A remote-presence research group needs a wheeled robot with two arms, two hands and a head. An operator far away will use it to meet people, look round a room and handle things. The operator must see in depth, hear, speak and feel the forces at the hands. People beside the robot must see a face.

It works at tables about 750 mm high, from bottles to hand tools, and must shift sideways without turning away from the table. It runs indoors among people. A stop button on the robot and another by radio must cut the arms at once without letting them fall, and bring the base to rest under control. One person changes the battery without tools. The group also wants to compare solutions, so the two arms need not be alike.

The maker is a small robotics workshop building two a year. No moulds or dies can be paid off over that number, and nobody there welds.

| Need | Target or limit |
|---|---|
| Load in each hand, arm straight and level | 2.5 kg |
| Reach, shoulder to fingertip | at least 700 mm |
| Fingertips past the front of the base, upper arm hanging, forearm level | at least 180 mm |
| Speed on the level, arms down | 1 m/s |
| Base at rest after a stop | within 1 s |
| Ground | indoor floors, ramps to 1 in 12, sills to 10 mm |
| Supply and running time | 48 V, 1 h at 600 W |
| Height | at most 1,850 mm |
| Width of the wheeled base | at most 800 mm |
| Mass | at most 85 kg |
| Hand coupling | ISO 9409-1-31.5-4-M5 |
| Parts and outside work | at most €60,000 a robot |

---

**What the outstretched arm asks**

The worst case for the arms is 2.5 kg held level. The grip lies about 0.71 m from the shoulder, so the load alone gives 2.5 × 9.81 × 0.71 = 17 N m. With the arm's own weight I estimate 39 N m at the shoulder, 17 at the elbow and 8 at the wrist. The same case, with both arms forward, is the worst for tipping.

**A base that sidesteps but stays short**

Two driven wheels with castors would have to back away and turn for every sideways step. Four steered wheels need eight motors. Four mecanum wheels, 203 mm across with twelve rollers each, do it with four.

The track is 620 mm and the wheelbase 440 mm. A longer wheelbase stands better but keeps the hands from the table. With the forearm level the fingertips lie 534 mm ahead of the shoulder axis and the wheels end at 322 mm, which leaves 212 mm. A 600 mm wheelbase would leave 132 mm and miss the target.

So the drive has to respect the short base. I estimate that the robot tips at 10.7 degrees, or at 148 N of braking, with both loads held out. Braking is therefore limited to 2.5 N m a wheel: 4 × 2.5 / 0.1015 = 99 N. A 1 in 12 ramp pulls with about 65 N on 80 kg, so the brakes also hold there. Speed falls to 0.6 m/s with bent elbows, 0.4 with a hand far forward and 0.2 on a slope over 1 degree.

Should the robot lean all the same, a skid between the front wheels catches it. It is 4 mm sheet, bent down flush with the wheels to 15 mm off the floor, so it clears a 10 mm sill and takes nothing from the arms' reach. Its lower edge has still to be filed round; the model draws it square. The eight screws of the front wheel plates hold it too. Under the robot's whole 785 N each of its two feet, 74 mm wide, is bent with 392 × 0.0565 = 22 N m. That is 112 MPa, and the sheet yields near 190.

The 8 kg battery lies low between two plates, 25 mm behind the middle. It slides out between the left wheels once two thumb screws are out and its plug is pulled.

**Height without a welded column**

A single column needs a stiff welded or heavy machined foot. Eight splayed 20 × 20 × 2 mm tubes turn the arms' moments largely into push and pull, and leave room between them for the power box. Each tube is sawn at its lean of 17.6 degrees. A plug in each end takes an M6 screw, so nothing is welded. Printed sleeves bond the tubes in pairs.

The torso is two 8 mm laser-cut frames, 232 mm apart, with the shoulder plates screwed between them. Flat plates with tapped edges need no tooling and leave the computer and wiring open to reach.

**Fourteen joints, three sizes**

Each arm has seven axes. Fourteen ready-made actuators with a brake and two encoders, at an assumed €3,000 each, would take most of the parts budget. I build the joints from frameless motors, 100:1 strain wave reducers, crossed roller bearings and spring-applied brakes, in one layout and three sizes.

| Joint | Needed, N m | Rated / peak, N m | Brake holds, N m |
|---|---|---|---|
| Shoulder, 76 mm | 39 | 40 / 80 | 80 |
| Arm twist and elbow, 66 mm | 17 | 20 / 40 | 45 |
| Forearm twist and wrist, 56 mm | 8 | 10 / 18 | 15 |

The middle size at the shoulder would fail, as its reducer is rated 24 N m. The shoulder motor gives 0.62 × 100 = 62 N m before losses, so there the reducer sets the rating. The brakes act on the motor shaft, so a 0.8 N m brake holds 80 N m. One encoder reads the motor. The other reads the output through a thin rod down the hollow shaft.

Housings and flanges are turned, and link plates are milled from 6061, or 7075 at the shoulder. The plates meet at corners with screws and two dowels. Each pair is screwed together, reamed in one clamping and marked. That saves jigs, but a spare plate must be reamed with its partner.

The arms differ, as the brief allows. On the right the twist joint hangs from a 26 mm post; on the left it stands in its own plate. The wrists stand a quarter turn apart, so the right hand bends on its pitch axis and the left on its yaw axis, each by 60 degrees both ways.

**Fingers that can hold a bottle**

To hold 2.5 kg with a friction of 0.5, the fingers press with about 25 N together against thumb and palm. That is 6 N each at 50 mm, or 0.3 N m at the knuckle. A 12 mm gear motor gives 0.13 N m, too little to sit in the joint. Winding a tendon at 2.4 mm radius, it pulls 54 N. The tendon's lever at the knuckle is 12 mm with the finger straight and 17 mm with it bent. An elastic cord opens the finger.

The left palm holds all six motors. On the right, the four finger motors sit on the shoulder and pull through Bowden sheaths. That moves 48 g of motors out of the hand, but the block that the sheaths end in puts about 40 g back, and friction leaves about 0.42 N m against 0.6. The group can compare the two.

Palms and finger segments are printed in PA12, which takes pockets, forks and tendon holes in one piece without a mould.

**A head that sees the hands**

Two bought servos pan and tilt the head. Taking 2 kg at 0.19 m and 35 degrees, the tilt needs 2.1 N m of its rated 4. An upright display is the face. The stereo camera sits under the chin, forward of the neck, where it can look down past the chest to the hands.

**Power, stopping and cables**

The battery holds 48 × 15 = 720 Wh. Both stop buttons act in two separate loops. Opening either loop cuts the arms, hands and neck; the power board then empties their rail and every joint brake drops. With the finger motors dead, the cords may open the hand and drop its load, so a sure grip through a stop is missed. Unless a test shows that the finger gears hold unpowered, their motors need a fused lead of their own that a stop leaves live, only to keep the grip. Its way along the arm's joints, its fuse and a current that holds but doesn't close the fingers further have to be worked out; the model doesn't have it. The wheel controllers brake first and lose power after 1 s. Only the reset button starts the drives again.

Each arm has one chain of four-wire leads, carrying 48 V and CAN from joint to joint. The loops run outside and are tied on both sides of each joint, so one lead can be changed alone.

**Building and service**

The wheel drives go on the base plate and the skid under it, then the battery and wheels. The strut tower follows, then waist, torso and shelf. Joints are built on the bench. Shoulders, chest, neck and head come next, and the arms are hung on last. Each hand comes off at its flange with four M4 screws and one plug. On the right there is only about 23 mm over the screw heads, so they need a short key, and the finger tendons must be released first.

**Check against the brief**

- Load 2.5 kg: to be tested. On paper the elbow and wrist hold it. The shoulder has only 1 N m in hand on an estimated weight, so the arms must be weighed and its 39 N m worked out again before release. The thumb gives about 0.6 / 0.05 = 12 N against the fingers' 25 N, so a heavy thing must also bear on the palm.
- Reach: met, 784 mm right and 796 mm left.
- Fingertips past the base: met, 212 mm on the shorter arm.
- Speed: to be tested. The motors' 95 rpm on 203 mm wheels gives 1.01 m/s, which leaves nothing for a battery that is nearly empty; to keep 1 m/s then, the wheel motors need a lower ratio than their 32 to 1.
- Stop: missed where the robot comes fast onto a falling ramp, otherwise to be tested. On the level 99 N stops 80 kg from 1 m/s in 0.8 s, but on a slope just under 2 degrees, which pulls with 27 N, it would take 1.1 s. So the 0.2 m/s limit starts at 1 degree, where 80 / (99 − 14) = 0.94 s; on a 1 in 12 ramp it is 80 × 0.2 / (99 − 65) = 0.5 s. Whether that outlasts the tilt sensor's error and the controllers' delay is to be tested. The sensor reads a slope only once the robot is on it: from 1 m/s onto a falling 1 in 12 ramp, a stop takes 80 / (99 − 65) = 2.4 s. So the robot must be down to 0.2 m/s before the ramp, and as yet only the operator can see to that. How far the arms sag before their brakes drop is to be tested.
- Ramps: met for torque, at 0.2 m/s with the arms hanging: 65 × 0.1015 / 4 = 1.65 N m a wheel of the rated 8. A 10 mm sill, taken forwards, needs about 9 N m a wheel of the 25 N m peak; to be tested, and sideways too. Backwards the sill is missed, as driving that way is held to the same 2.5 N m a wheel as braking. Is it enough for the group if the robot turns and takes sills forwards?
- Running time: met, 1.2 h at 600 W.
- Height: met, 1,644 mm.
- Base width: met, 706 mm over the screw heads.
- Mass: planned at 69 kg, while the pieces add up to nearer 76 kg. Within the limit, to be weighed.
- Hand coupling: met. The screw circle, the 20 mm pilot and the 5 mm dowel follow the standard, and so do the M5 threads in the arm's flange; with clearance holes there, another standard tool would need nuts behind the flange. The threads are cut in 4.3 mm holes, so that the hand's own M4 screws pass through them from behind into its force sensor.
- Battery change without tools: no tool is needed, but the plug lies behind the front wheel motors, so how well a hand reaches it is to be tested.
- Cost: not costed; parts and outside work have to be priced and added up against the €60,000 before release. Own-built joints, laser-cut plates and untooled printed parts serve it.
- Table work: at 1,105 − 280 = 825 mm a level forearm lies 75 mm over a 750 mm table, and the palm reaches 44 mm below its middle. The left wrist's lead is drawn about 100 mm below it with the thumb up, so there the elbow must be raised to keep the lead off the table. Handling bottles and tools there is to be tested.
- Seeing in depth, hearing, speaking, feeling: the robot has the stereo camera, two microphones, a speaker and a force sensor at each hand. The operator's station isn't in the model, so how all this reaches the operator has to be worked out.

Weak spots: stability depends on the speed and torque limits, and beyond them on the skid. On the level it touches at atan(15 / 102) = 8.4 degrees, reckoned about the wheels' contact as the 10.7 degrees are, so before the robot tips. With both loads out this holds on slopes up to 10.7 − 8.4 = 2.3 degrees, while a 1 in 12 ramp leaves only 10.7 − 4.8 = 5.9 degrees. So over 2 degrees the base drives only with the arms hanging, and a push must show that the skid catches the robot. The right arm's sheath loops stand about 590 mm out from the middle and the left hand, hanging, about 495 mm, so they, and not the base, decide which doors it passes. Together that is 1,085 mm, too wide for a common 900 mm door. Either the loops and the hand are brought in for driving, or the group says that wider doors are enough. The left arm would clear the torso by an estimated 10 mm when plumb and 3 mm when leaning 2 degrees inward. As 10 mm still traps a finger, its roll is barred at 5 degrees outward: at 3.5 mm a degree this opens 27 mm. The bar holds with the arm raised too, where the arm twist and the elbow have to bring the hand to the middle. The right arm's cowl swings past the torso frames with an estimated 15 mm between them, and its roll still runs 10 degrees inward, which closes that gap. It needs the same bar, which at 2.9 mm a degree opens about 29 mm; the model doesn't have it.

The finger grip, the right arm's bar, the speed onto a falling ramp and the push on the skid hold up the release, and so do the shoulder's load, the costing and the group's answers on the sills and doors.

design.py (build123d, millimetres) builds the pieces and their assembly, and ends with product, the parts list, where each made piece names the folder of its shop programs. Its other words: bodies: what moves as one, the first standing still; joins: how the copies of a body hold; joints: a tree, each at 0 in the pose drawn; couples: gears, screws, belts and cables; rolls: how it runs on the floor; cables: drawn only; order: each copy with the way it comes from, and how far; show: about six seconds of the product at work; along: threaded on before the wire is fixed; yearly: how many are made in a year; spec: the ratings, loads, sizes and flows of such a product; drives: what moves each axis; tools: tool points with their payload; harnesses: wires and cables with their ends, holds and runs, cut to length; tolerances: datums, sizes and fits that matter, by piece. Part 1 of 5:

FILE: design.py
"""Wheeled two-arm avatar robot: mecanum base, strut tower, open torso, two seven-axis arms with hands, display head."""
import math
from collections import defaultdict
from contextlib import contextmanager
from dataclasses import dataclass

from build123d import *


X, Y, Z = Vector(1, 0, 0), Vector(0, 1, 0), Vector(0, 0, 1)
BOTH = (-1, 1)
RIGHT, LEFT = BOTH
SIDE = {RIGHT: "right", LEFT: "left"}
CUT = Mode.SUBTRACT
CLEAR = {1.6: 1.8, 2.5: 2.9, 3: 3.4, 4: 4.5, 5: 5.5, 6: 6.6}  # clearance holes; tapped holes are drawn at the thread's size
COUNTERBORE = {2.5: 4.8, 3: 6.2, 4: 7.6}
PILOT = 2.3  # for 2.9 tapping screws in printed nylon
LEAD_IN = 0.4
SLIP = 0.02  # comes off a spigot or journal
TIGHT = 0.01  # interference of a bearing's seat: m5 on a shaft, N7 in a bore
NIP, PIN_ROOM = 0.02, 1  # a dowel's hole is reamed so much smaller and deeper
BOND = 0.04  # room for retaining compound
CLINCH = {3: (4.2, 6.3, 1.5), 4: (5.4, 7.9, 2), 5: (6.4, 8.7, 2)}  # self-clinching nuts: hole, body, height
FOAM, FOAM_GAP = (100, 12, 3), 2  # a strip of foam tape, and what it is squeezed to


# ---------------------------------------------------------------- features

def span(width, middle=0):
    return middle - width / 2, middle + width / 2


def grid(xs, ys, zs):
    return [(x, y, z) for x in xs for y in ys for z in zs]


def circle_of(d, count, z=0, start=0):
    turns = [math.radians(start + 360 * k / count) for k in range(count)]
    return [(d / 2 * math.cos(t), d / 2 * math.sin(t), z) for t in turns]


def frame(origin, z, x=None):
    return Plane(origin, x_dir=x, z_dir=z).location


def mirrored(half):
    """A whole outline from its half at +x."""
    return half + [(-p[0], *p[1:]) for p in reversed(half)]


def outline(corners, plane=Plane.XY):
    """A sketch from corners (x, y) or (x, y, radius)."""
    with BuildSketch(plane) as sketch:
        with BuildLine():
            Polyline(*[c[:2] for c in corners], close=True)
        make_face()
        for x, y, radius in (c for c in corners if len(c) == 3):
            fillet(sketch.vertices().sort_by_distance((x, y, 0))[0], radius)
    return sketch.sketch


def slab(corners, low, high, mode=Mode.ADD, plane=Plane.XY):
    extrude(outline(corners, plane.offset(low)), amount=high - low, dir=plane.z_dir, mode=mode)


def block(x, y, z, mode=Mode.ADD, r=0, along=Axis.Z):
    """A box between limits, with its edges along one axis rounded."""
    with BuildPart(mode=Mode.PRIVATE) as box:
        with Locations(tuple(sum(v) / 2 for v in (x, y, z))):
            Box(*(abs(v[1] - v[0]) for v in (x, y, z)))
        if r:
            fillet(box.edges().filter_by(along), r)
    add(box.part, mode=mode)


def bosses(d, points, way, length, mode=Mode.ADD):
    with Locations(*[frame(p, way) for p in points]):
        Cylinder(d / 2, length, align=(Align.CENTER, Align.CENTER, Align.MIN), mode=mode)


def holes(d, points, way, depth):
    bosses(d, points, way, depth, CUT)


def turned(section, mode=Mode.ADD):
    """Revolves a half section of corners (diameter, z) or (diameter, z, chamfer) about Z."""
    with BuildSketch(Plane.XZ) as sketch:
        with BuildLine():
            Polyline(*[(c[0] / 2, c[1]) for c in section], close=True)
        make_face()
        for d, z, size in (c for c in section if len(c) == 3):
            chamfer(sketch.vertices().sort_by_distance((d / 2, z, 0))[0], size)
    revolve(sketch.sketch, axis=Axis.Z, mode=mode)


def ring(bore, outside, low, high):
    turned([(bore, low), (outside, low), (outside, high), (bore, high)])


def hexagon(across, low, high, mode=Mode.ADD):
    slab([p[:2] for p in circle_of(across / math.cos(math.pi / 6), 6)], low, high, mode)


def bent(line, t, low, high, plane):
    """Sheet of thickness t bent along a centre line, with an inside radius of 1.25 t."""
    points = [Vector(*p) for p in line]
    ways = [(b - a).normalized() for a, b in zip(points, points[1:])]
    faces = {1: [], -1: []}
    for p, before, after in zip(points, ways[:1] + ways, ways + ways[-1:]):
        mitre, turn = Z.cross(before + after) / (1 + before.dot(after)), before.cross(after).Z
        for side, corners in faces.items():
            q = p + mitre * side * t / 2
            corners.append((q.X, q.Y, (1.25 if turn * side > 0 else 2.25) * t) if abs(turn) > 1e-6 else (q.X, q.Y))
    slab(faces[1] + faces[-1][::-1], low, high, plane=plane)


# ---------------------------------------------------------------- standard parts

CAP_HEAD = {1.6: (3, 1.5), 2.5: (4.5, 2), 3: (5.5, 2.5), 4: (7, 3), 5: (8.5, 4), 6: (10, 5)}  # ISO 4762: head, key


def make_screw(d, length):
    head, key = CAP_HEAD[d]
    with BuildPart() as screw:
        turned([(0, -length), (d, -length), (d, 0), (head, 0), (head, d, 0.1 * d), (0, d)])
        hexagon(key, 0.45 * d, d, CUT)
    return screw.part


def make_countersunk_screw(d, length):
    with BuildPart() as screw:
        turned([(0, -length), (d, -length, 0.1 * d), (d, -0.62 * d), (2.24 * d, 0), (0, 0)])
        hexagon(2 * d / 3, -0.44 * d, 0, CUT)
    return screw.part


def make_tapping_screw(length):
    with BuildPart() as screw:
        turned([(0, -length), (0.6, -length), (2.9, 2.3 - length), (2.9, 0), (5.5, 0), (5.5, 2.4, 0.95), (0, 2.4)])
        block(span(2.8), span(0.6), (1.1, 2.4), CUT)
        block(span(0.6), span(2.8), (1.1, 2.4), CUT)
    return screw.part


def make_clinch_nut(d):
    hole, body, height = CLINCH[d]
    with BuildPart() as nut:
        turned([(d, -0.9), (hole, -0.9), (hole, 0), (body, 0), (body, height), (d, height)])
    return nut.part


def make_grommet(hole, bore, flange, lip, t):
    with BuildPart() as grommet:
        turned([(bore, -t - lip, 0.4), (flange, -t - lip, 0.8), (flange, -t), (hole, -t), (hole, 0), (flange, 0), (flange, lip, 0.8), (bore, lip, 0.4)])
    return grommet.part


def make_foam_strip():
    with BuildPart() as strip:
        block(span(FOAM[0]), span(FOAM[1]), (0, FOAM[2]))
    return strip.part


def make_grip_pad():
    with BuildPart() as pad:
        turned([(0, -1.5), (6.7, -1.5), (8, 0), (0, 0)])
    return pad.part


def make_set_screw(d):
    with BuildPart() as screw:
        turned([(0, -4), (d, -4, 0.12 * d), (d, 0), (0, 0)])
        hexagon(d / 2, -1.5, 0, CUT)
    return screw.part


def make_thumb_screw():
    with BuildPart() as screw:
        turned([(0, -10), (5, -10, 0.5), (5, 0), (10, 0), (10, 7.5), (20, 7.5, 0.5), (20, 11.5, 0.5), (0, 11.5)])
        holes(1, circle_of(20.4, 36, 7.5), Z, 4)
    return screw.part


def make_lock_nut():
    with BuildPart() as nut:
        hexagon(7, 0, 3.2)
        turned([(0, 3.2), (6.6, 3.2), (5.6, 5), (0, 5)])
        holes(4, [(0, 0, 0)], Z, 5)
    return nut.part


def make_pin(d, length):
    with BuildPart() as pin:
        turned([(0, 0), (d, 0, 0.1 * d), (d, length, 0.1 * d), (0, length)])
    return pin.part


def make_round(bore, outside, low, high):
    """Washers, spacers, inserts, magnets and lengths of rod."""
    with BuildPart() as piece:
        ring(bore, outside, low, high)
    return piece.part


ROD_CHAMFER = 0.6


def make_rod(d, low, high):
    """Ground bar, faced to length, with a lead-in at each end."""
    with BuildPart() as rod:
        turned([(0, low), (d, low, ROD_CHAMFER), (d, high, ROD_CHAMFER), (0, high)])
    return rod.part


TIE_MOUNT_H = 4


def make_tie_mount():
    """The cable lies along x."""
    with BuildPart() as mount:
        slab(mirrored([(5.5, 0), (5.5, 2), (4, TIE_MOUNT_H)]), -4, 4, plane=Plane.XZ)
        block(span(4.2), span(8), (1, 2.7), CUT)
    return mount.part


def make_bearing_ring(bore, outside, width, outer):
    race, back = (bore + outside) / 2 + 0.1 * outer, outside if outer else bore
    ridge = (outside - bore) / 4
    with BuildPart() as piece:
        turned([(back, 0, 0.2), (race, 0), (race, width / 4), (race + ridge, width / 2), (race, 3 * width / 4), (race, width), (back, width, 0.2)])
    return piece.part


# ---------------------------------------------------------------- arm joint units, three sizes of one layout

RATIO = 100
ROTOR_BEARING = (10, 19, 5)  # 6800-2RS; its seals keep the grease from the motor
BEARING_SEAT = ROTOR_BEARING[1] + BOND
SHAFT_TAIL, SHAFT_BORE, SHAFT_SHOULDER, SHAFT_FLAT, ENCODER_ROD = 10, 3.5, 12.5, 0.4, 3  # the rod is cut from h6 ground bar
ROD_BEARING, ROD_BEARING_SINK = (ENCODER_ROD, 7, 3), 8.5  # 683, in the shaft's tail
MOTOR_MAGNET_D, OUTPUT_MAGNET_D, MAGNET_T = 15, 6, 3  # rings on the shaft and on the rod
# With 2.5 kg held level the shoulder bears 39 N m, the elbow 17 and the wrist 8; their brakes alone hold 80, 45 and 15
BRAKE_D, BRAKE_CIRCLE, BRAKE_SCREWS_AT, BRAKE_DISC_PITCH = 39, 33, 150, 4
BRAKE_SINK = 4  # its screws' heads lie under its face, clear of the pegs and pins that come through the driver board
CLAMP_GAP = 0.3  # left open beside the output bearing's rings, so that the screws clamp them at any width
REGISTER = 2  # length of every spigot
DISC_T, SEAL_T, SHIELD_T, COVER_WALL = 5, 4, 4, 1.5
BOARD_T, DRIVER_D, DRIVER_FLAT, DRIVER_SPACER, DRIVER_ROOM = 1.6, 50, 20, 3, 9.3
DRIVER_SCREWS = span(BRAKE_CIRCLE)  # along y
LEAD_R, LEAD_PITCH, BRAKE_OUTLET = 20.5, 3.2, (1, 4)  # where motor and brake leads meet the driver; the lug that the brake's leave from
MOTOR_LEAD_AT, BRAKE_LEAD_AT = 180, 55  # degrees from the sockets
DRIVER_SOCKETS, TIE_R = {"J1": 6, "J2": -6}, 39  # y of the sockets, in and on; where their cables are tied to the cover
TRUNNION_BEARING, TRUNNION_L, TRUNNION_SKIRT = (12, 21, 5), 7, 8  # 6801
TIE_SINK, CUP_BOSS_T = 3.6, 4
# The rod slides by hand onto the flat floor of its seat, which sets the magnet's gap. The retaining compound goes into the bottom
# of the seat, so that no air is shut in, and cures once the 683 bearing centres the rod's tail.
ROD_SEAT = 12
GEAR_PIN, CUP_PIN_L, CASE_PIN_L = 3, 16, 10  # hardened dowels that carry the reducer's torque
# The holes for the cup's two dowels are drilled and reamed through clamp disc and flange screwed together; these are marked and stay a pair.
# The flexspline is centred by its bore, and is ordered with radial slots whose flanks bear on the dowels
CUP_SLOT = GEAR_PIN + 0.6


@dataclass
class Unit:
    """Along z from the output flange's face back to the cover; the sockets face +x."""
    size: int
    d: float
    plate: float  # thickness of the plate that carries the unit
    screw: int
    count: int
    mount_circle: float
    head: float
    head_circle: float
    pilot: float
    dowel: float
    bearing: tuple  # crossed rollers: bore, outside, width
    seal: tuple  # bore, outside
    spline: tuple  # circular spline: outside, width, bolt circle as ordered
    cup: tuple  # flexspline: boss, bore, bolt circle, screws
    gear_l: float
    hub: tuple  # wave generator: hub, its height, bore
    stator: tuple  # outside, inside, stack, end winding
    rotor_bore: float
    tie: int  # length of the tie screws
    brake: tuple  # name, length, discs
    rated: float
    peak: float
    speed: float
    amps: float  # in a phase, without end

    def __post_init__(self):
        self.pitch_d = 2.54 * self.size
        self.spigot = self.head + 3
        self.half_step = 180 / self.count
        self.z_nose = self.plate + 1
        self.z_bearing = self.z_nose + 2
        self.z_disc = self.z_bearing + self.bearing[2]
        self.z_sleeve = self.z_disc + REGISTER
        self.z_cup = self.z_disc + DISC_T
        self.z_hub = self.z_cup + self.gear_l
        self.z_wall = self.z_hub - self.hub[1]
        self.z_spline = self.z_wall - self.spline[1]
        self.z_set = self.z_hub - self.hub[1] / 2
        self.z_front = self.z_hub + 1.5
        self.z_room = self.z_front + ROTOR_BEARING[2]
        self.z_stack = self.z_room + 1 + self.stator[3]
        self.z_stack_end = self.z_stack + self.stator[2]
        self.z_shield = self.z_stack_end + self.stator[3] + 1
        self.z_rear = self.z_shield + 2 - ROTOR_BEARING[2]
        self.z_brake = self.z_shield + SHIELD_T
        self.z_spacer = self.z_brake + self.brake[1]
        self.z_board = self.z_spacer + DRIVER_SPACER
        self.z_tail = self.z_board - 0.6
        self.rod = (self.z_cup + REGISTER - ROD_SEAT, self.z_board - 2)
        self.hub_flat = (self.hub[2] - SLIP) / 2 - SHAFT_FLAT
        self.length = self.z_board + BOARD_T + DRIVER_ROOM + COVER_WALL

    def mounts(self, z, clock=0):
        return circle_of(self.mount_circle, self.count, z, self.half_step + clock)

    def bolts(self, z):
        return circle_of(self.head_circle, self.count, z, self.half_step)

    def dowels(self, z):
        return circle_of(self.head_circle, 1, z)

    def ties(self, z):
        return circle_of(self.spline[2], self.count, z)

    def cup_screws(self, z):
        return circle_of(self.cup[2], self.cup[3], z)

    def cup_pins(self, z):
        return circle_of(self.cup[2], 2, z, 180 / self.cup[3])

    def case_pins(self, z):
        return circle_of(self.spline[2], 1, z, 180 + self.half_step / 2)

    def flats(self):
        """On the rotor shaft, for the set screw and the brake disc: distance from the axis, from the shaft's end, to."""
        return [(self.hub_flat, self.z_spline, self.z_hub - 0.2), (SHAFT_TAIL / 2 - SHAFT_FLAT, self.z_tail, self.z_brake)]

    def shield_screws(self, z):
        return circle_of(self.d - 8, 3, z)

    def motor_lead(self):
        """Radius at which the phase leads leave the windings."""
        return min(max(LEAD_R, self.stator[1] / 2 + 2.5), self.stator[0] / 2 - 2.5)


LARGE = Unit(size=20, d=76, plate=8, screw=4, count=6, mount_circle=66, head=50, head_circle=41, pilot=20, dowel=3,
             bearing=(30, 55, 10), seal=(37, 47), spline=(70, 7.5, 63), cup=(32, 16, 24, 8), gear_l=33.5, hub=(21, 4.7, 9),
             stator=(60, 43, 13, 4.5), rotor_bore=33, tie=50, brake=("Shoulder brake", 16, 2), rated=40, peak=80, speed=120, amps=3)
MEDIUM = Unit(size=17, d=66, plate=8, screw=4, count=6, mount_circle=56, head=42, head_circle=34, pilot=16, dowel=3,
              bearing=(25, 41, 8), seal=(30, 37), spline=(60, 6.5, 54), cup=(27, 11, 19, 6), gear_l=32.5, hub=(19, 4.6, 8),
              stator=(50, 35, 10, 4), rotor_bore=26, tie=45, brake=("Brake", 12, 1), rated=20, peak=40, speed=150, amps=2)
SMALL = Unit(size=14, d=56, plate=6, screw=3, count=4, mount_circle=47, head=34, head_circle=28, pilot=12, dowel=2.5,
             bearing=(20, 36, 8), seal=(25, 32), spline=(50, 6, 44), cup=(23, 8, 14, 4), gear_l=28.5, hub=(16, 4, 8),
             stator=(43, 28, 10, 3.6), rotor_bore=19, tie=40, brake=("Wrist brake", 8, 1), rated=10, peak=18, speed=180, amps=1.5)
TRUNNION_OUTSIDE = SMALL.d + 2 * COVER_WALL
TRUNNION_SCREWS = circle_of(TRUNNION_OUTSIDE, 3, SMALL.z_shield - TRUNNION_SKIRT / 2, 60)


def lead_row(radius, angle, count, z=0):
    """Where leads stand side by side across a radius."""
    return [tuple(Vector(radius, (k - (count - 1) / 2) * LEAD_PITCH, z).rotate(Axis.Z, angle)) for k in range(count)]


def make_output_flange(u):
    journal, end, tip, seat = u.bearing[0], u.z_disc - CLAMP_GAP, u.z_cup + REGISTER, ENCODER_ROD + BOND
    with BuildPart() as flange:
        turned([(0, -REGISTER), (u.pilot - SLIP, -REGISTER, LEAD_IN), (u.pilot - SLIP, 0), (u.head, 0, LEAD_IN), (u.head, u.z_nose - 0.5),
                (journal + 4, u.z_nose - 0.5), (journal + 4, u.z_bearing), (journal, u.z_bearing), (journal, end, LEAD_IN),
                (u.cup[1] - SLIP, end), (u.cup[1] - SLIP, tip, LEAD_IN), (seat, tip, LEAD_IN), (seat, u.rod[0]), (0, u.rod[0])])
        holes(u.screw, u.bolts(0), Z, u.z_nose)
        holes(u.dowel - NIP, u.dowels(0), Z, u.z_nose)
        holes(3, u.cup_screws(u.z_disc), -Z, 10)
        holes(GEAR_PIN - NIP, u.cup_pins(u.z_cup + CUP_BOSS_T), -Z, CUP_PIN_L + PIN_ROOM)
    return flange.part


def make_nose(u):
    seat, end = u.bearing[1], u.z_sleeve
    with BuildPart() as nose:
        turned([(u.head + 0.6, u.z_nose - REGISTER), (u.spigot - SLIP, u.z_nose - REGISTER, LEAD_IN), (u.spigot - SLIP, u.z_nose),
                (u.d, u.z_nose, LEAD_IN), (u.d, end, LEAD_IN), (seat, end, LEAD_IN), (seat, u.z_bearing), (seat - 4, u.z_bearing),
                (seat - 4, u.z_nose), (u.head + 0.6, u.z_nose)])
        holes(u.screw, u.mounts(u.z_nose), Z, end)
        holes(CLEAR[3], u.ties(u.z_nose), Z, end)
        holes(COUNTERBORE[3], u.ties(u.z_nose), Z, TIE_SINK)
        holes(GEAR_PIN - NIP, u.case_pins(end), -Z, CASE_PIN_L / 2 + PIN_ROOM)
    return nose.part


def make_clamp_disc(u):
    with BuildPart() as disc:
        turned([(u.cup[1], u.z_disc, 0.3), (u.seal[0], u.z_disc), (u.seal[0], u.z_cup, LEAD_IN), (u.cup[1], u.z_cup)])
        holes(CLEAR[3], u.cup_screws(u.z_disc), Z, DISC_T)
        holes(GEAR_PIN, u.cup_pins(u.z_disc), Z, DISC_T)
    return disc.part


def make_gear_sleeve(u):
    front, rear, room = u.bearing[1] - SLIP, u.spline[0] - SLIP, math.ceil(u.pitch_d + 2)
    with BuildPart() as sleeve:
        turned([(u.seal[1], u.z_disc, 0.3), (front, u.z_disc, 0.3), (front, u.z_sleeve + CLAMP_GAP), (u.d, u.z_sleeve + CLAMP_GAP, LEAD_IN),
                (u.d, u.z_spline - REGISTER, LEAD_IN), (rear, u.z_spline - REGISTER), (rear, u.z_spline, 0.3), (room, u.z_spline),
                (room, u.z_cup - 0.5), (u.seal[1], u.z_cup - 0.5)])
        holes(CLEAR[3], u.ties(u.z_disc), Z, u.tie)
        holes(GEAR_PIN + SLIP, u.case_pins(u.z_sleeve), Z, CASE_PIN_L / 2 + PIN_ROOM)
        holes(GEAR_PIN - NIP, u.case_pins(u.z_spline), -Z, CASE_PIN_L / 2 + PIN_ROOM)
    return sleeve.part


def make_motor_housing(u):
    mouth, seat, well = u.z_spline - REGISTER + 0.2, BEARING_SEAT, math.ceil(u.pitch_d)  # the mouth stops short, so that the spline is clamped
    with BuildPart() as housing:
        turned([(u.spline[0], mouth, LEAD_IN), (u.d, mouth, LEAD_IN), (u.d, u.z_shield, LEAD_IN), (u.stator[0], u.z_shield, LEAD_IN),
                (u.stator[0], u.z_stack), (u.stator[0] - 2, u.z_stack), (u.stator[0] - 2, u.z_room), (seat, u.z_room, LEAD_IN),
                (seat, u.z_front), (seat - 2, u.z_front), (seat - 2, u.z_front - 1), (well, u.z_front - 1), (well, u.z_wall), (u.spline[0], u.z_wall)])
        holes(3, u.ties(u.z_wall), Z, u.z_nose + TIE_SINK + u.tie - u.z_wall + 2)
        holes(2.5, u.shield_screws(u.z_shield), -Z, 8)
        holes(3, circle_of(well - 4, 1, u.z_set, u.half_step), X.rotate(Axis.Z, u.half_step), u.d / 2)  # for the set screw's key; plugged afterwards
        if u is SMALL:
            for x, y, z in TRUNNION_SCREWS:
                holes(3, [(x, y, z)], (-x, -y, 0), 6.6)
    return housing.part


def make_rotor_shaft(u):
    journal, seat, tail = ROTOR_BEARING[0] + TIGHT, u.rotor_bore - BOND, SHAFT_TAIL - BOND
    pocket, floor = ROD_BEARING[1] + BOND, u.z_tail - ROD_BEARING_SINK
    with BuildPart() as shaft:
        turned([(SHAFT_BORE, u.z_spline), (u.hub[2] - SLIP, u.z_spline, LEAD_IN), (u.hub[2] - SLIP, u.z_hub), (journal, u.z_hub, 0.3),
                (journal, u.z_room), (SHAFT_SHOULDER, u.z_room), (SHAFT_SHOULDER, u.z_stack - 1.5), (u.rotor_bore + 2, u.z_stack - 1.5),
                (u.rotor_bore + 2, u.z_stack), (seat, u.z_stack), (seat, u.z_stack_end, LEAD_IN), (SHAFT_SHOULDER, u.z_stack_end),
                (SHAFT_SHOULDER, u.z_rear), (journal, u.z_rear), (journal, u.z_brake - 2), (tail, u.z_brake - 1), (tail, u.z_tail, 0.3),
                (pocket, u.z_tail, 0.3), (pocket, floor), (6, floor), (6, floor - 1), (SHAFT_BORE, floor - 1.75)])
        for x, *z in u.flats():
            block((x, x + 1), span(SHAFT_TAIL), z, CUT)
    return shaft.part


def make_end_shield(u):
    seat, floor = BEARING_SEAT, u.z_rear + ROTOR_BEARING[2] + 0.2  # the bearing finds its own depth before the compound sets
    with BuildPart() as shield:
        turned([(seat, u.z_rear, LEAD_IN), (seat + 5, u.z_rear), (seat + 5, u.z_shield - 0.8), (u.stator[0] - SLIP, u.z_shield - 0.8, 0.3),
                (u.stator[0] - SLIP, u.z_shield), (u.d, u.z_shield, LEAD_IN), (u.d, u.z_brake, LEAD_IN), (seat - 2, u.z_brake), (seat - 2, floor), (seat, floor)])
        holes(CLEAR[2.5], u.shield_screws(u.z_brake), -Z, 2 * SHIELD_T)
        holes(2.5, grid([0], DRIVER_SCREWS, [u.z_brake]) + circle_of(BRAKE_CIRCLE, 2, u.z_brake, BRAKE_SCREWS_AT), -Z, 2 * SHIELD_T)
        holes(12, circle_of(LEAD_R + u.motor_lead(), 1, u.z_brake, MOTOR_LEAD_AT), -Z, 2 * SHIELD_T)
    return shield.part


SOCKET_NOTCH = (DRIVER_FLAT - 6, 25)  # in every cover: from x, width


def tie_tongues(u, root):
    for y in DRIVER_SOCKETS.values():
        block((root, TIE_R + 2), span(5, y), (u.z_board - 4, u.z_board + 2))
        block((TIE_R + 2, TIE_R + 4), span(7, y), (u.z_board - 4, u.z_board + 2))


def make_joint_cover(u, buffer=0):
    inner, board_top = u.d - 2 * COVER_WALL, u.z_board + BOARD_T
    with BuildPart() as cover:
        turned([(inner, u.z_brake), (u.d, u.z_brake), (u.d, u.length, 1), (0, u.length), (0, u.length - COVER_WALL), (inner, u.length - COVER_WALL)])
        bosses(7, grid([0], DRIVER_SCREWS, [u.length]), -Z, u.length - board_top)
        if buffer:
            turned([(24, u.length), (46, u.length), (41, u.length + buffer, 1), (24, u.length + buffer)])
        block((SOCKET_NOTCH[0], u.d), span(SOCKET_NOTCH[1]), (u.z_board, u.length + 2), CUT)
        tie_tongues(u, inner / 2 - 0.5)
        holes(CLEAR[2.5], grid([0], DRIVER_SCREWS, [board_top]), Z, 10)
        holes(5, grid([0], DRIVER_SCREWS, [cover_seat(u)]), Z, 70)
    return cover.part


def make_trunnion_cover():
    """The wrist yaw unit's metal cover sits on the motor housing and carries the yoke's second bearing."""
    u, journal = SMALL, TRUNNION_BEARING[0] - SLIP
    rim, lid, end = u.z_shield - TRUNNION_SKIRT, u.length - COVER_WALL, u.length + TRUNNION_L
    with BuildPart() as cover:
        turned([(u.d + SLIP, rim, LEAD_IN), (TRUNNION_OUTSIDE, rim), (TRUNNION_OUTSIDE, u.length, 1), (journal, u.length), (journal, end, LEAD_IN),
                (0, end), (0, lid), (u.d - 2, lid), (u.d - 2, u.z_brake), (u.d + SLIP, u.z_brake)])
        block((SOCKET_NOTCH[0], u.d), span(SOCKET_NOTCH[1]), (u.z_board, end), CUT, r=3)
        for x, y, z in TRUNNION_SCREWS:
            holes(CLEAR[3], [(x, y, z)], (-x, -y, 0), 2 * COVER_WALL)
    return cover.part


def make_tie_saddle():
    """Gives the metal cover its two tongues for the cable ties."""
    u = SMALL
    with BuildPart() as saddle:
        ring(TRUNNION_OUTSIDE, TRUNNION_OUTSIDE + 5, u.z_board - 12, u.z_board)
        block((0, u.d), span(SOCKET_NOTCH[1]), (0, u.length), Mode.INTERSECT)
        tie_tongues(u, TRUNNION_OUTSIDE / 2 + 0.2)
    return saddle.part


def cover_screw(u):
    return 5 * math.ceil((u.z_board + BOARD_T + 3 - u.z_shield) / 5)


def cover_seat(u):
    return u.z_shield + cover_screw(u)


def make_circular_spline(u):
    with BuildPart() as spline:
        turned([(u.pitch_d + 0.1, u.z_spline), (u.spline[0], u.z_spline, 0.3), (u.spline[0], u.z_wall, 0.3), (u.pitch_d + 0.1, u.z_wall)])
        holes(3.5, circle_of(u.spline[2], 2 * u.count, u.z_spline), Z, u.spline[1])
        holes(GEAR_PIN, u.case_pins(u.z_spline), Z, u.spline[1])
    return spline.part


def make_flexspline(u):
    d, boss, z = u.pitch_d, u.cup[0], u.z_cup
    with BuildPart() as cup:
        turned([(u.cup[1], z), (boss, z), (boss, z + 0.5), (d, z + 0.5, 2), (d, u.z_wall), (d - 1.2, u.z_wall), (d - 1.2, z + 1.1, 1.7),
                (boss, z + 1.1), (boss, z + CUP_BOSS_T), (u.cup[1], z + CUP_BOSS_T)])
        holes(3.5, u.cup_screws(z), Z, CUP_BOSS_T)
        with BuildSketch(*[Plane(p, x_dir=(*p[:2], 0), z_dir=Z) for p in u.cup_pins(z)]):
            SlotOverall(CUP_SLOT, GEAR_PIN)
        extrude(amount=CUP_BOSS_T, mode=CUT)
    return cup.part


def make_wave_generator(u):
    d, top = u.pitch_d - 1.3, u.z_wall - 0.3
    with BuildPart() as plug:
        turned([(u.hub[2], u.z_spline), (d, u.z_spline, 0.3), (d, top), (d - 3, top), (d - 3, top - 2), (d - 8, top - 2), (d - 8, top),
                (u.hub[0], top), (u.hub[0], u.z_hub), (u.hub[2], u.z_hub)])
        holes(3, [(0, 0, u.z_set)], X, u.hub[0] / 2)
    return plug.part


def make_stator(u):
    outside, inside, _, winding = u.stator
    with BuildPart() as stator:
        ring(inside, outside - BOND, u.z_stack, u.z_stack_end)
        turned([(inside + 2, u.z_stack - winding, 0.6), (outside - 3, u.z_stack - winding, 0.6),
                (outside - 3, u.z_stack_end + winding - 0.6, 0.3), (inside + 2, u.z_stack_end + winding - 0.6, 0.3)])
    return stator.part


def make_rotor(u):
    d = u.stator[1] - 1
    with BuildPart() as rotor:
        ring(u.rotor_bore, d, u.z_stack, u.z_stack_end)
    return rotor.part


def make_ball_ring(inside, outside, width, outer):
    race = inside + (outside - inside) / 3
    with BuildPart() as bearing:
        ring(*((race, outside) if outer else (inside, race - 0.1)), 0, width)
    return bearing.part


def make_lip_seal(shaft, seat):
    with BuildPart() as seal:
        turned([(shaft + 1, 0), (seat, 0), (seat, SEAL_T), (seat - 2, SEAL_T), (seat - 2, 1), (shaft + 2.6, 1), (shaft + 1.8, SEAL_T), (shaft, SEAL_T), (shaft, SEAL_T - 1)])
    return seal.part


def brake_discs(u):
    """The lower face of each friction disc."""
    return [2 + k * BRAKE_DISC_PITCH for k in range(u.brake[2])]


def make_brake_body(u):
    length, bore = u.brake[1], MOTOR_MAGNET_D + 2
    with BuildPart() as body:
        turned([(bore, 0), (BRAKE_D, 0), (BRAKE_D, length, 0.3), (bore, length)])
        holes(27.6, [(0, 0, z - 0.1) for z in brake_discs(u)], Z, 2.1)
        holes(CLEAR[2.5], circle_of(BRAKE_CIRCLE, 6, 0, BRAKE_SCREWS_AT), Z, length)
        holes(COUNTERBORE[2.5], circle_of(BRAKE_CIRCLE, 2, length, BRAKE_SCREWS_AT), -Z, BRAKE_SINK)
        with Locations(Rot(0, 0, BRAKE_LEAD_AT)):
            block(span(4, LEAD_R), span(6), BRAKE_OUTLET)
    return body.part


def make_brake_disc(u):
    """Driven by the shaft's flat, and free to slide along it."""
    hub = (1, brake_discs(u)[-1] + 4.5)
    with BuildPart() as disc:
        ring(SHAFT_TAIL, 15, *hub)
        for z in brake_discs(u):
            ring(15, 27, z, z + 1.9)
        block((SHAFT_TAIL / 2 + SLIP - SHAFT_FLAT, 6), span(5), hub)
    return disc.part


def make_joint_driver():
    with BuildPart() as board:
        ring(0, DRIVER_D, 0, BOARD_T)
        block((DRIVER_FLAT, DRIVER_D), span(DRIVER_D), (0, BOARD_T), CUT)
        holes(2.7, grid([0], DRIVER_SCREWS, [0]), Z, BOARD_T)
        holes(3, grid([DRIVER_FLAT - 4.6], DRIVER_SOCKETS.values(), [0]), Z, BOARD_T)  # the sockets' pegs
    return board.part


# ---------------------------------------------------------------- arm links
# A link plate lies on z = 0 with its unit on top and reaches out along +x to the next plate.

SHOULDER_X, SHOULDER_Z = 316, 1105
UPPER_ARM, ELBOW_FORWARD, FOREARM, WRIST_STEP = 280, 30, 175, 58
YOKE = {RIGHT: 62, LEFT: 74}  # the left yoke bends the hand, and passes round the wrist link and its guard
PITCH_FACE, ROLL_FACE, ELBOW_FACE, WRIST_FACE = 59, 55, 55, 45  # output flanges from the arm's centre line
TWIST_FACE = {RIGHT: 128, LEFT: 159}  # under the shoulder
FOREARM_FACE = 138  # under the elbow
POST_TOP, POST_D, POST_CIRCLE, POST_PILOT = 65, 26, 18, 10
UPPER_T, LINK_T, WRIST_T = 10, 8, 6
# The left elbow mount lies inboard, so its upper end is cranked toward the arm's axis and swings past the torso frames
CRANK, CRANK_WEB = {RIGHT: 0, LEFT: 14}, (58, 72)  # the step; from and to what height over the elbow it lies
GRIP = {4: 3.8, 3: 2.8}  # left under a sunk head
SUNK_SCREW = {4: 12, 3: 8}
EDGE_DEPTH, HEEL_FILLET = 13, 2
PIN_L = {3: 12, 4: 16}  # hardened dowels, pressed in by half their length
COWL_ROW, COWL_HALF = span(40), 37
COWL = {RIGHT: (137, 244), LEFT: (168, 244)}  # top and bottom under the shoulder
COWL_SCREWS, GUARD_FOOT = 185, 208  # under the shoulder
FOREARM_COWL, FOREARM_COWL_SCREWS = (39, 130), 100  # under the elbow
YOKE_INSIDE = math.ceil(SMALL.length)
HAND_CIRCLE, HAND_PILOT, HAND_DOWEL = 31.5, 20, 5  # ISO 9409-1-31.5-4-M5
WRIST_GUARD_X, WRIST_GUARD_R = (32, 57), 11
WRIST_GUARD_SCREWS = grid([-sum(WRIST_GUARD_X) / 2], span(22), [0])
STAY_SCREWS, STAY_FOOT_T = grid((36, 66), span(38), [0]), 6  # on the forearm plate
STAY_ROOT, STAY_EYE, STAY_WAY = Vector(44, 0, -5), Vector(107, 0, -66), Vector(3, 0, 2)
STAY_ROD_D, STAY_ROD_L, STAY_SOCKETS = 6, 76, (26, 15)  # how deep the rod is bonded into foot and eye; it bears a knock of 100 N
STAY_LINE = frame(STAY_ROOT, STAY_EYE - STAY_ROOT, Y)


@dataclass
class Corner:
    """Where a link plate is screwed and dowelled onto the foot of the next"""
    width: float
    foot: float  # its height
    screw: int
    columns: tuple
    rows: tuple
    pin: int
    pin_pitch: float

    def screws(self, reach, shift=0):
        return grid([reach - z for z in self.rows], [shift + y for y in self.columns], [0])

    def pins(self, reach, shift=0):
        return grid([reach - self.foot / 2], span(self.pin_pitch, shift), [0])

    def foot_pins(self, reach):
        return grid([reach], span(self.pin_pitch), [self.foot / 2])

    def face_holes(self, reach, t, shift=0):
        holes(CLEAR[self.screw], self.screws(reach, shift), Z, t)
        holes(self.pin, self.pins(reach, shift), Z, t)

    def foot_holes(self, reach, way=-X, depth=EDGE_DEPTH):
        holes(self.screw, grid([reach], self.columns, self.rows), way, depth)
        holes(self.pin - NIP, self.foot_pins(reach), way, PIN_L[self.pin] / 2 + PIN_ROOM)


# With 6.4 kN in an M5 and 3.9 kN in an M4 these stay shut up to 85, 85, 41, 21 and (two legs) 21 N m
SHOULDER_CORNER = Corner(66, 20, 5, span(52), (5, 15), 4, 32)
ARM_CORNER = Corner(56, 20, 5, span(44), (5, 15), 4, 26)
WRIST_CORNER = Corner(40, 16, 4, span(30), (4, 12), 3, 16)
TWIST_CORNER = Corner(48, LINK_T, 4, (-19, -6, 6, 19), (4,), 3, 25)
YOKE_CORNER = Corner(40, LINK_T, 4, span(30), (4,), 3, 16)
UPPER_REACH = {RIGHT: POST_TOP, LEFT: TWIST_FACE[LEFT] - 1}
SHOULDER_REACH, TWIST_REACH, WRIST_REACH = ROLL_FACE - LARGE.z_nose, ELBOW_FACE - MEDIUM.z_nose, WRIST_FACE - SMALL.z_nose
FOREARM_REACH, PITCH_REACH, LINK_REACH = FOREARM_FACE - 1, FOREARM - FOREARM_FACE, WRIST_FACE - 1
LINK_TURN = Rot(0, 0, -90)  # the wrist link's corner is on its side
YOKE_ENDS = (-WRIST_FACE, YOKE_INSIDE - WRIST_FACE)


def paddle(radius, reach, width, t, shift=0):
    """A round end that runs out to a straight edge."""
    corners = []
    for side in BOTH:
        end = Vector(reach - 8, shift + side * width / 2)
        touch = math.atan2(end.Y, end.X) + side * math.acos(radius / end.length)
        corners += [(radius * math.cos(touch), radius * math.sin(touch)), (end.X, end.Y), (reach, end.Y)][::-side]
    ring(0, 2 * radius, 0, t)
    slab(corners, 0, t)


def sunk_holes(screw, points, t):
    holes(CLEAR[screw], points, Z, t)
    holes(COUNTERBORE[screw], points, Z, t - GRIP[screw])


def bore(d, t):
    turned([(0, 0), (d, 0), (d, t - LEAD_IN), (d + 2 * LEAD_IN, t), (0, t)], CUT)


def nose_seat(u, clock=0):
    bore(u.spigot, u.plate)
    sunk_holes(u.screw, u.mounts(0, clock), u.plate)


def flange_seat(u, t):
    bore(u.pilot, t)
    sunk_holes(u.screw, u.bolts(0), t)
    holes(u.dowel, u.dowels(0), Z, t)


def window(x, y, t):
    block(x, y, (0, t), CUT, r=7)


def heel_root(u, reach):
    return max(reach - EDGE_DEPTH - 2, u.d / 2 + HEEL_FILLET)


def heel(u, reach, corner):
    """Thins a plate as high as the corner's foot down to the unit's seat, and leaves the foot standing."""
    root = heel_root(u, reach)
    block((-2 * u.d, root), span(2 * u.d), (u.plate, 2 * corner.foot), CUT, r=HEEL_FILLET, along=Axis.Y)
    corner.foot_holes(reach, depth=reach - root)


def make_nose_plate(u, reach, corner, clock=0):
    """Carries a unit by its nose."""
    with BuildPart() as plate:
        paddle(u.d / 2 + 0.5, reach, corner.width, corner.foot)
        heel(u, reach, corner)
        nose_seat(u, clock)
    return plate.part


def make_flange_plate(u, reach, corner):
    """Sits on a unit's flange."""
    with BuildPart() as plate:
        paddle(corner.width / 2, reach, corner.width, corner.foot)
        flange_seat(u, corner.foot)
        corner.foot_holes(reach)
    return plate.part


def make_roll_mount():
    with BuildPart() as plate:
        paddle(LARGE.d / 2 + 0.5, PITCH_FACE, SHOULDER_CORNER.width, LINK_T)
        nose_seat(LARGE, 90)
        SHOULDER_CORNER.face_holes(PITCH_FACE, LINK_T)
    return plate.part


def make_upper_arm_plate(side):
    with BuildPart() as plate:
        paddle(33, UPPER_REACH[side], ARM_CORNER.width, UPPER_T)
        flange_seat(LARGE, UPPER_T)
        ARM_CORNER.face_holes(UPPER_REACH[side], UPPER_T)
    return plate.part


def make_post_plate():
    t = ARM_CORNER.foot
    with BuildPart() as plate:
        paddle(18, ROLL_FACE, ARM_CORNER.width, t)
        bore(POST_PILOT, t)
        holes(CLEAR[4], circle_of(POST_CIRCLE, 4, 0, 45), Z, t)
        holes(4, circle_of(POST_CIRCLE, 2), Z, t)
        ARM_CORNER.foot_holes(ROLL_FACE)
    return plate.part


POST_L = TWIST_FACE[RIGHT] - POST_TOP


def make_arm_post():
    """Stands on the twist unit's flange; dowels at both ends carry the torque."""
    top, foot = POST_L, LINK_T
    with BuildPart() as post:
        turned([(MEDIUM.pilot, 0, LEAD_IN), (MEDIUM.head, 0), (MEDIUM.head, foot, LEAD_IN), (POST_D, foot), (POST_D, top, LEAD_IN),
                (POST_PILOT - SLIP, top), (POST_PILOT - SLIP, top + REGISTER, LEAD_IN), (0, top + REGISTER), (0, 42), (14, 42), (14, 3), (MEDIUM.pilot, 3)])
        holes(CLEAR[4], MEDIUM.bolts(0), Z, foot)
        holes(MEDIUM.dowel, MEDIUM.dowels(0), Z, foot)
        holes(4, circle_of(POST_CIRCLE, 4, top, 45), -Z, EDGE_DEPTH)
        holes(4 - NIP, circle_of(POST_CIRCLE, 2, top), -Z, PIN_L[4] / 2 + PIN_ROOM)
    return post.part


def elbow_reach(side):
    return UPPER_ARM - TWIST_FACE[side] - (side == RIGHT)


def make_elbow_mount(side, relieved=True):
    reach, t = elbow_reach(side), LINK_T + CRANK[side]
    with BuildPart() as plate:
        paddle(MEDIUM.d / 2 + 0.5, 72, ARM_CORNER.width, t, -ELBOW_FORWARD)
        block((64, reach), span(ARM_CORNER.width, -ELBOW_FORWARD), (0, t))
        fillet(plate.edges().filter_by(Axis.Z).sort_by_distance((64, 0, 0))[0], 20)
        if CRANK[side]:
            block((-reach, CRANK_WEB[0]), span(2 * reach), (LINK_T, 2 * t), CUT, r=HEEL_FILLET, along=Axis.Y)
            if relieved:
                block((CRANK_WEB[1], 2 * reach), span(2 * reach), (-t, CRANK[side]), CUT, r=HEEL_FILLET, along=Axis.Y)
        nose_seat(MEDIUM, 90)
        ARM_CORNER.face_holes(reach, t, -ELBOW_FORWARD)
        holes(CLEAR[3], grid([UPPER_ARM - COWL_SCREWS], [y - ELBOW_FORWARD for y in COWL_ROW], [0]), Z, t)
        if side == RIGHT:
            window((100, 126), span(26, -ELBOW_FORWARD), t)
            holes(5, grid(span(20, UPPER_ARM - GUARD_FOOT), [-ELBOW_FORWARD], [0]), Z, t)
    return plate.part


def make_forearm_plate():
    with BuildPart() as plate:
        paddle(29, FOREARM_REACH, 52, LINK_T)
        flange_seat(MEDIUM, LINK_T)
        window((34, 86), span(24), LINK_T)
        WRIST_CORNER.face_holes(FOREARM_REACH, LINK_T)
        holes(CLEAR[3], grid([FOREARM_COWL_SCREWS], COWL_ROW, [0]), Z, LINK_T)
        holes(3, STAY_SCREWS, Z, LINK_T)
    return plate.part


def make_sheath_stay():
    """The foot on the right forearm plate: a tapered socket for the rod, on a gusset."""
    (x, *_), depth = STAY_ROOT, STAY_SOCKETS[0]
    mouth = (STAY_LINE * Pos(0, 0, depth)).position
    with BuildPart() as stay:
        with Locations(STAY_LINE * Pos(0, 0, depth)):
            Cone(11, 7, depth + 12, align=(Align.CENTER, Align.CENTER, Align.MAX))
        split(bisect_by=Plane.XY, keep=Keep.BOTTOM)
        block((STAY_SCREWS[0][0] - 9, STAY_SCREWS[-1][0] + 8), span(50), (-STAY_FOOT_T, 0), r=5)
        slab([(x, -1), (mouth.X - 2, mouth.Z + 1), (mouth.X + 4, mouth.Z + 6), (mouth.X + 10, -STAY_FOOT_T), (mouth.X + 10, -1)], -5, 5, plane=Plane.XZ)
        holes(STAY_ROD_D + 0.2, [STAY_ROOT], STAY_EYE - STAY_ROOT, 2 * depth)
        holes(CLEAR[3], STAY_SCREWS, -Z, STAY_FOOT_T)
    return stay.part


def make_stay_eye():
    """The four sheaths slide in it."""
    way, depth = (STAY_EYE - STAY_ROOT).normalized(), STAY_SOCKETS[1]
    mouth = STAY_ROOT + way * (STAY_ROD_L - depth)
    with BuildPart() as eye:
        bosses(STAY_ROD_D + 4.4, [mouth], way, depth + 4)
        with Locations(frame(STAY_EYE, STAY_WAY)):
            Cylinder(12, 16)
            Cylinder(8, 16, mode=CUT)
        fillet(eye.edges().filter_by(GeomType.CIRCLE).filter_by(lambda e: abs(e.radius - 8) < 0.01), 1.5)
        holes(STAY_ROD_D + 0.2, [mouth], way, depth)
    return eye.part


def make_wrist_pitch_mount():
    with BuildPart() as plate:
        paddle(SMALL.d / 2 + 0.5, PITCH_REACH, TWIST_CORNER.width, WRIST_T)
        nose_seat(SMALL, 45)
        TWIST_CORNER.face_holes(PITCH_REACH, WRIST_T)
    return plate.part


WRIST_CAP_SCREWS = circle_of(SMALL.head_circle, 2, 0, 90)


def make_wrist_link():
    with BuildPart() as plate:
        slab([(-21, 21, 18), (22, 21, 18), (WRIST_STEP + 20, -20, 8), (WRIST_STEP + 20, -LINK_REACH), (WRIST_STEP - 22, -LINK_REACH), (-21, -16, 18)], 0, WRIST_T)
        flange_seat(SMALL, WRIST_T)
        with Locations(LINK_TURN):
            WRIST_CORNER.face_holes(LINK_REACH, WRIST_T, WRIST_STEP)
        holes(3, WRIST_CAP_SCREWS, Z, WRIST_T)
    return plate.part


def make_wide_yaw_mount():
    radius = SMALL.d / 2 + 0.5
    with BuildPart() as plate:
        paddle(radius, WRIST_FACE, WRIST_CORNER.width, WRIST_CORNER.foot)
        slab([(0, radius), (-WRIST_GUARD_X[1], 26, WRIST_GUARD_R), (-WRIST_GUARD_X[1], -26, WRIST_GUARD_R), (0, -radius)], 0, WRIST_T)
        heel(SMALL, WRIST_FACE, WRIST_CORNER)
        nose_seat(SMALL)
        sunk_holes(3, WRIST_GUARD_SCREWS, WRIST_T)  # the yoke's leg passes over their heads
    return plate.part


def make_yoke_leg(side, driven):
    with BuildPart() as plate:
        paddle(20 if driven else 16, YOKE[side], YOKE_CORNER.width, WRIST_T)
        if driven:
            flange_seat(SMALL, WRIST_T)
        else:
            bore(TRUNNION_BEARING[1] - TIGHT, WRIST_T)
        window((24, 48), span(20), WRIST_T)
        YOKE_CORNER.face_holes(YOKE[side], WRIST_T)
    return plate.part


def make_hand_flange():
    with BuildPart() as plate:
        block(YOKE_ENDS, span(YOKE_CORNER.width), (0, LINK_T))
        bore(HAND_PILOT, LINK_T)
        holes(5, circle_of(HAND_CIRCLE, 4, 0, 45), Z, LINK_T)  # tapped M5 for any standard tool; the hand's own M4 screws pass through
        holes(HAND_DOWEL, circle_of(HAND_CIRCLE, 1), Z, LINK_T)
        for end, way in zip(YOKE_ENDS, (X, -X)):
            YOKE_CORNER.foot_holes(end, way)
    return plate.part


def make_cowl(root, out, half, top, bottom, screws, notch, panel=False, crank=0, ribs=()):
    """A sleeve round an upright unit, open toward the link plate at x = -root; it swells in the middle."""
    rows = ((-top, out - 5), (-(top + bottom) / 2, out), (-bottom, out - 7))
    with BuildPart() as cowl:
        for wall, mode in ((0, Mode.ADD), (2, CUT)):
            loft([outline([(-root - wall, wall - half), (x - wall, wall - half, 22 - wall), (x - wall, half - wall, 22 - wall), (-root - wall, half - wall)],
                          Plane.XY.offset(z + wall * (1 - k) / 2)) for k, (z, x) in enumerate(rows)], mode=mode)
        for side in BOTH:
            block((crank - root, crank + 10 - root), (side * (COWL_ROW[1] - 4), side * (half - 1)), span(10, -screws))
        holes(PILOT, grid([crank - root], COWL_ROW, [-screws]), X, 10)
        for z in ribs:  # across the front
            block(span(36, -4), (-half - 2, 1 - half), span(4, -z), r=1.4, along=Axis.X)
        if panel:  # raised on the front, with a round head
            slab([(-38, -bottom), (16, -bottom), (16, -top - 8, 20), (-38, -top - 8, 20)], half - 1, half + 1.2, plane=Plane.XZ)
        for x in (-14, -2, 10):
            block(span(8, x), span(3 * half), span(3, -top - 22), CUT)
        block(*notch, CUT)  # for the cables
    return cowl.part


def make_upper_arm_cowl(side):
    top, bottom = COWL[side]
    return make_cowl(ELBOW_FACE - MEDIUM.z_nose, 43, COWL_HALF, top, bottom, COWL_SCREWS, (span(30), span(10, COWL_HALF), span(40, -bottom)),
                     side == RIGHT, CRANK[side], (bottom - 22, bottom - 4) if side == LEFT else ())


def make_forearm_cowl():
    top, bottom = FOREARM_COWL
    return make_cowl(ELBOW_FACE, 44, 32, top, bottom, FOREARM_COWL_SCREWS, ((25, 50), span(30), span(30, -top)), ribs=[top + 4])


def make_wrist_cap():
    with BuildPart() as cap:
        turned([(18, 0), (41, 0), (41, 26, 2), (0, 26), (0, 24), (18, 24)])
        holes(6.4, SMALL.bolts(0), Z, 1)
        holes(CLEAR[3], WRIST_CAP_SCREWS, Z, 26)
        holes(6, [(x, y, 7) for x, y, _ in WRIST_CAP_SCREWS], Z, 26)
    return cap.part


def make_wrist_guard():
    near, far = (-x for x in WRIST_GUARD_X)
    with BuildPart() as guard:
        block((far, near), span(52), (0, 62), r=WRIST_GUARD_R)
        fillet(guard.faces().sort_by(Axis.Z)[-1].edges(), 5)
        block((far + 2, near - 2), span(48), (0, 58), CUT, r=WRIST_GUARD_R - 2)
        for x, y, _ in WRIST_GUARD_SCREWS:
            block((far + 1, near - 1), span(7, y), (0, 12))
        holes(PILOT, WRIST_GUARD_SCREWS, Z, 12)
    return guard.part


# The rod outside the right upper arm keeps the sheaths off the shoulder
GUARD_X, GUARD_ROD_D, GUARD_ROD_L, GUARD_SOCKET, GUARD_TOP = 90, 10, 222, 25, 41


def make_guard_foot():
    """Drawn about the rod, with z = 0 between its two screws."""
    root = GUARD_X - ELBOW_FACE + 1
    with BuildPart() as foot:
        slab([(-13, GUARD_TOP, 4), (13, GUARD_TOP, 4), (13, 18), (root, 18), (root, -30), (22, -30, 6), (-13, -6, 6)], -11, 11, plane=Plane.XZ)
        holes(GUARD_ROD_D + 0.2, [(0, 0, GUARD_TOP)], -Z, GUARD_SOCKET)
        holes(CLEAR[5], grid([root], [0], span(20)), -X, 60)
        holes(9.5, grid([root - 12], [0], span(20)), -X, 60)
    return foot.part


def make_guard_head():
    with BuildPart() as head:
        slab([(-10, 0, 4), (10, 0, 4), (10, 52, 10), (-16, 52, 6), (-16, 10, 4)], -11, 11, plane=Plane.XZ)  # swings clear of the roll unit
        holes(GUARD_ROD_D + 0.2, [(0, 0, 0)], Z, GUARD_SOCKET)
        holes(10, [(-3, -11, 37)], Y, 22)
    return head.part


# ---------------------------------------------------------------- hands
# From the force sensor's tool face the fingers point to -z and the palm faces +x; the thumb is at y = side.

SENSOR_D, SENSOR_H, SENSOR_FLANGE = 44, 18, 4
SENSOR_SOCKET_X, SENSOR_SOCKET_Z, SENSOR_SOCKETS = -30, 10, {"in": -5.5, "on": 5.5}
SENSOR_SCREWS = grid(span(28), span(60), [0])
PALM_X, PALM_W, PALM_L, PALM_WALL, PALM_COVER = (-25, 25), 88, 86, 3, 3

BULKHEAD = (2, 13.5)
MOTOR_FACE, MOTOR_L, MOTOR_PINS = 12, 32, [2 * k - 5 for k in range(6)]
HAND_BOARD_X = MOTOR_FACE - MOTOR_L
HAND_BOARD_Y, HAND_BOARD_Z = span(76), (-72, -14)
HAND_BOARD_SCREWS = [(y, z) for y in span(66) for z in (-19, -47)]
HAND_SOCKET_Z = -22
PALM_SCREWS = [(y, z) for y in span(74) for z in (-7, -81)]
SPOOL_X, SPOOL_R, SPOOL_D, SPOOL_HUB, SPOOL_STUB = 21, 2.4, 10, 4, 4
SPOOL_GROOVE = span(3, SPOOL_X - MOTOR_FACE)
SPOOL_SCREW = (SPOOL_D / 2, 0, SPOOL_GROOVE[0] - SPOOL_HUB / 2)
TENDON_R, TENDON_D, CORD_D, TENDON_WAY = 5.5, 0.6, 2, 2.6  # a Dyneema line closes each finger, an elastic cord opens it
FINGER_Y = (33, 11, -11, -33)  # times side: index to little finger
FINGERS, THUMB = ("index", "middle finger", "ring finger", "little finger"), ("thumb", "thumb swing")
MOTOR_YZ = dict(zip(FINGERS + THUMB, ((32, -62), (16, -62), (-16, -62), (-32, -62), (0, -62), (8, -40))))
PALM_MOTORS = {RIGHT: THUMB, LEFT: FINGERS + THUMB}  # the right fingers are pulled from the shoulder, through Bowden sheaths
SHEATH_D, SHEATH_STOP, SHEATH_Y, SHEATH_WAY = 4, (-34, -50), (-28, -14, 14, 28), Z.rotate(Axis.Y, -20)
COLLET_D, COLLET_L, SHEATH_SEATS = 8, 6.5, {"shoulder": 12, "hand": 28}  # a collet grips the sheath at the mouth of each seat
ADJUSTER_L = 36
# The right fingers' tendons turn round a steel pin, which lies in a rib on each side of every tendon
TENDON_PIN_AT, TENDON_PIN_D, TENDON_PIN_L = (-21, -76), 4, 85
TENDON_RIBS = (span(8, -37), span(8, -21), span(18), span(8, 21), span(8, 37))
KNUCKLE_X, KNUCKLE_Z, KNUCKLE_LEVER = -8, -96, 17  # the tendon stands further off the knuckle, so that this closes first
DIGIT_T, DIGIT_W, TONGUE, FORK_PLAY, DIGIT_PIN = 16, 18, 8, 0.3, 3
PIN_SEAT, PIN_REAMER = DIGIT_PIN - 0.09, DIGIT_PIN - 0.03  # as printed, and as reamed; the pins' knurl, 3.25 across, is left plain
DIGIT_GAP = DIGIT_T / 2 + 0.4
PROXIMAL, MIDDLE, TIP, THUMB_TIP = 45, 28, 22, 34
# Where the tendon enters each segment, and how far off the middle it leaves. At the fingertip it has 40 % of the middle joint's lever,
# so the tip curls last and its pad lies flat.
TENDON_RUN = {PROXIMAL: (Vector(TENDON_R, 0, -KNUCKLE_LEVER), TENDON_R), MIDDLE: (Vector(TENDON_R, 0, -DIGIT_GAP), 2.5),
              TIP: (Vector(2.8, 0, -2), 2.8), THUMB_TIP: (Vector(TENDON_R, 0, -DIGIT_GAP), TENDON_R)}
KNUCKLE_PIN_L = 90  # one plain pin slides through all four knuckles
THUMB_X, THUMB_Y, THUMB_Z, THUMB_REACH = 38, 8, -64, 22  # it faces the middle finger
THUMB_WINDOW, THUMB_TIE, THUMB_CLAMP = 8, -11, 3.4
PAD_Z = {PROXIMAL: -27, MIDDLE: -14, TIP: -13, THUMB_TIP: -24}
PALM_PADS = [(y, z) for y in (-10, -28) for z in (-50, -72)]


def make_force_sensor():
    """Its sockets, in and on, face the back of the wrist."""
    with BuildPart() as sensor:
        turned([(0, 0), (SENSOR_D, 0), (SENSOR_D, SENSOR_H, 0.5), (HAND_PILOT - SLIP, SENSOR_H), (HAND_PILOT - SLIP, SENSOR_H + REGISTER, LEAD_IN), (0, SENSOR_H + REGISTER)])
        block(span(SENSOR_D + 2), span(70), (0, SENSOR_FLANGE), r=8)
        block((SENSOR_SOCKET_X, -15), span(24), (SENSOR_FLANGE, SENSOR_H - 2))
        for y in SENSOR_SOCKETS.values():
            block((SENSOR_SOCKET_X, SENSOR_SOCKET_X + 6), span(7.2, y), span(7.2, SENSOR_SOCKET_Z), CUT)
        holes(4, circle_of(HAND_CIRCLE, 4, SENSOR_H, 45), -Z, 10)
        holes(HAND_DOWEL, circle_of(HAND_CIRCLE, 4, SENSOR_H, -90)[:2], -Z, 5)
        holes(CLEAR[3], SENSOR_SCREWS, Z, SENSOR_FLANGE)
    return sensor.part


def fork(x, y, z, back, seat=PIN_SEAT):
    """Two cheeks round a pin along y, reaching back along +z."""
    for side in BOTH:
        cheek = sorted((y + side * (TONGUE / 2 + FORK_PLAY), y + side * DIGIT_W / 2))
        block(span(DIGIT_T, x), cheek, (z, z + back))
        bosses(DIGIT_T, [(x, cheek[0], z)], Y, cheek[1] - cheek[0])
    holes(seat, [(x, y - DIGIT_W / 2, z)], Y, DIGIT_W)


def motor_case(side, motors):
    """A rim round a bulkhead that carries the gear motors, with their board behind and their spools in front."""
    back, front = PALM_X
    block(PALM_X, span(PALM_W), (-PALM_L, 0), r=6, along=Axis.X)
    for bay in ((back, BULKHEAD[0]), (BULKHEAD[1], front)):
        block(bay, span(PALM_W - 2 * PALM_WALL), (PALM_WALL - PALM_L, -10), CUT, r=3, along=Axis.X)
    bosses(9, [(back, y, z) for y, z in PALM_SCREWS], X, 8)
    bosses(9, [(front, y, z) for y, z in PALM_SCREWS], -X, 8)
    bosses(6, [(HAND_BOARD_X, y, z) for y, z in HAND_BOARD_SCREWS], X, BULKHEAD[0] - HAND_BOARD_X)
    for y, z in map(MOTOR_YZ.get, motors):
        block((BULKHEAD[0], MOTOR_FACE), span(10.4, side * y), span(12.4, z), CUT)
        holes(4.4, [(MOTOR_FACE, side * y, z)], X, 2)
        holes(CLEAR[1.6], grid([MOTOR_FACE], [side * y], span(9, z)), X, 2)
    block(BULKHEAD, span(70), (PALM_WALL - PALM_L, -72), CUT)  # the tendons' way to the knuckles
    block(BULKHEAD, span(50), (-30, -14), CUT, r=5, along=Axis.X)
    holes(PILOT, [(x, y, z) for x in (back, front - 8) for y, z in PALM_SCREWS] + [(HAND_BOARD_X, y, z) for y, z in HAND_BOARD_SCREWS], X, 8.5)


def case_cover(inner, outer, side=RIGHT, motors=()):
    """Its inner face carries the free ends of the motors' spools."""
    with BuildPart(mode=Mode.PRIVATE) as cover:
        block((inner, outer), span(PALM_W), (-PALM_L, 0), r=6, along=Axis.X)
        chamfer(cover.faces().sort_by(Axis.X)[-(outer > inner)].edges(), 1.5)
        holes(CLEAR[3], [(min(inner, outer), y, z) for y, z in PALM_SCREWS], X, PALM_COVER)
        for y, z in map(MOTOR_YZ.get, motors):
            holes(SPOOL_STUB + 0.3, [(inner, side * y, z)], X, 2)
    add(cover.part)


def tendon_pin_hole():
    """Blind, so that its floor stops the pin."""
    d, mouth, floor = TENDON_PIN_D + 0.15, PALM_W / 2, -TENDON_PIN_L / 2
    with BuildPart(mode=Mode.PRIVATE) as hole:
        turned([(0, floor), (d, floor), (d, mouth - LEAD_IN), (d + 2 * LEAD_IN, mouth), (0, mouth)])
    return hole.part
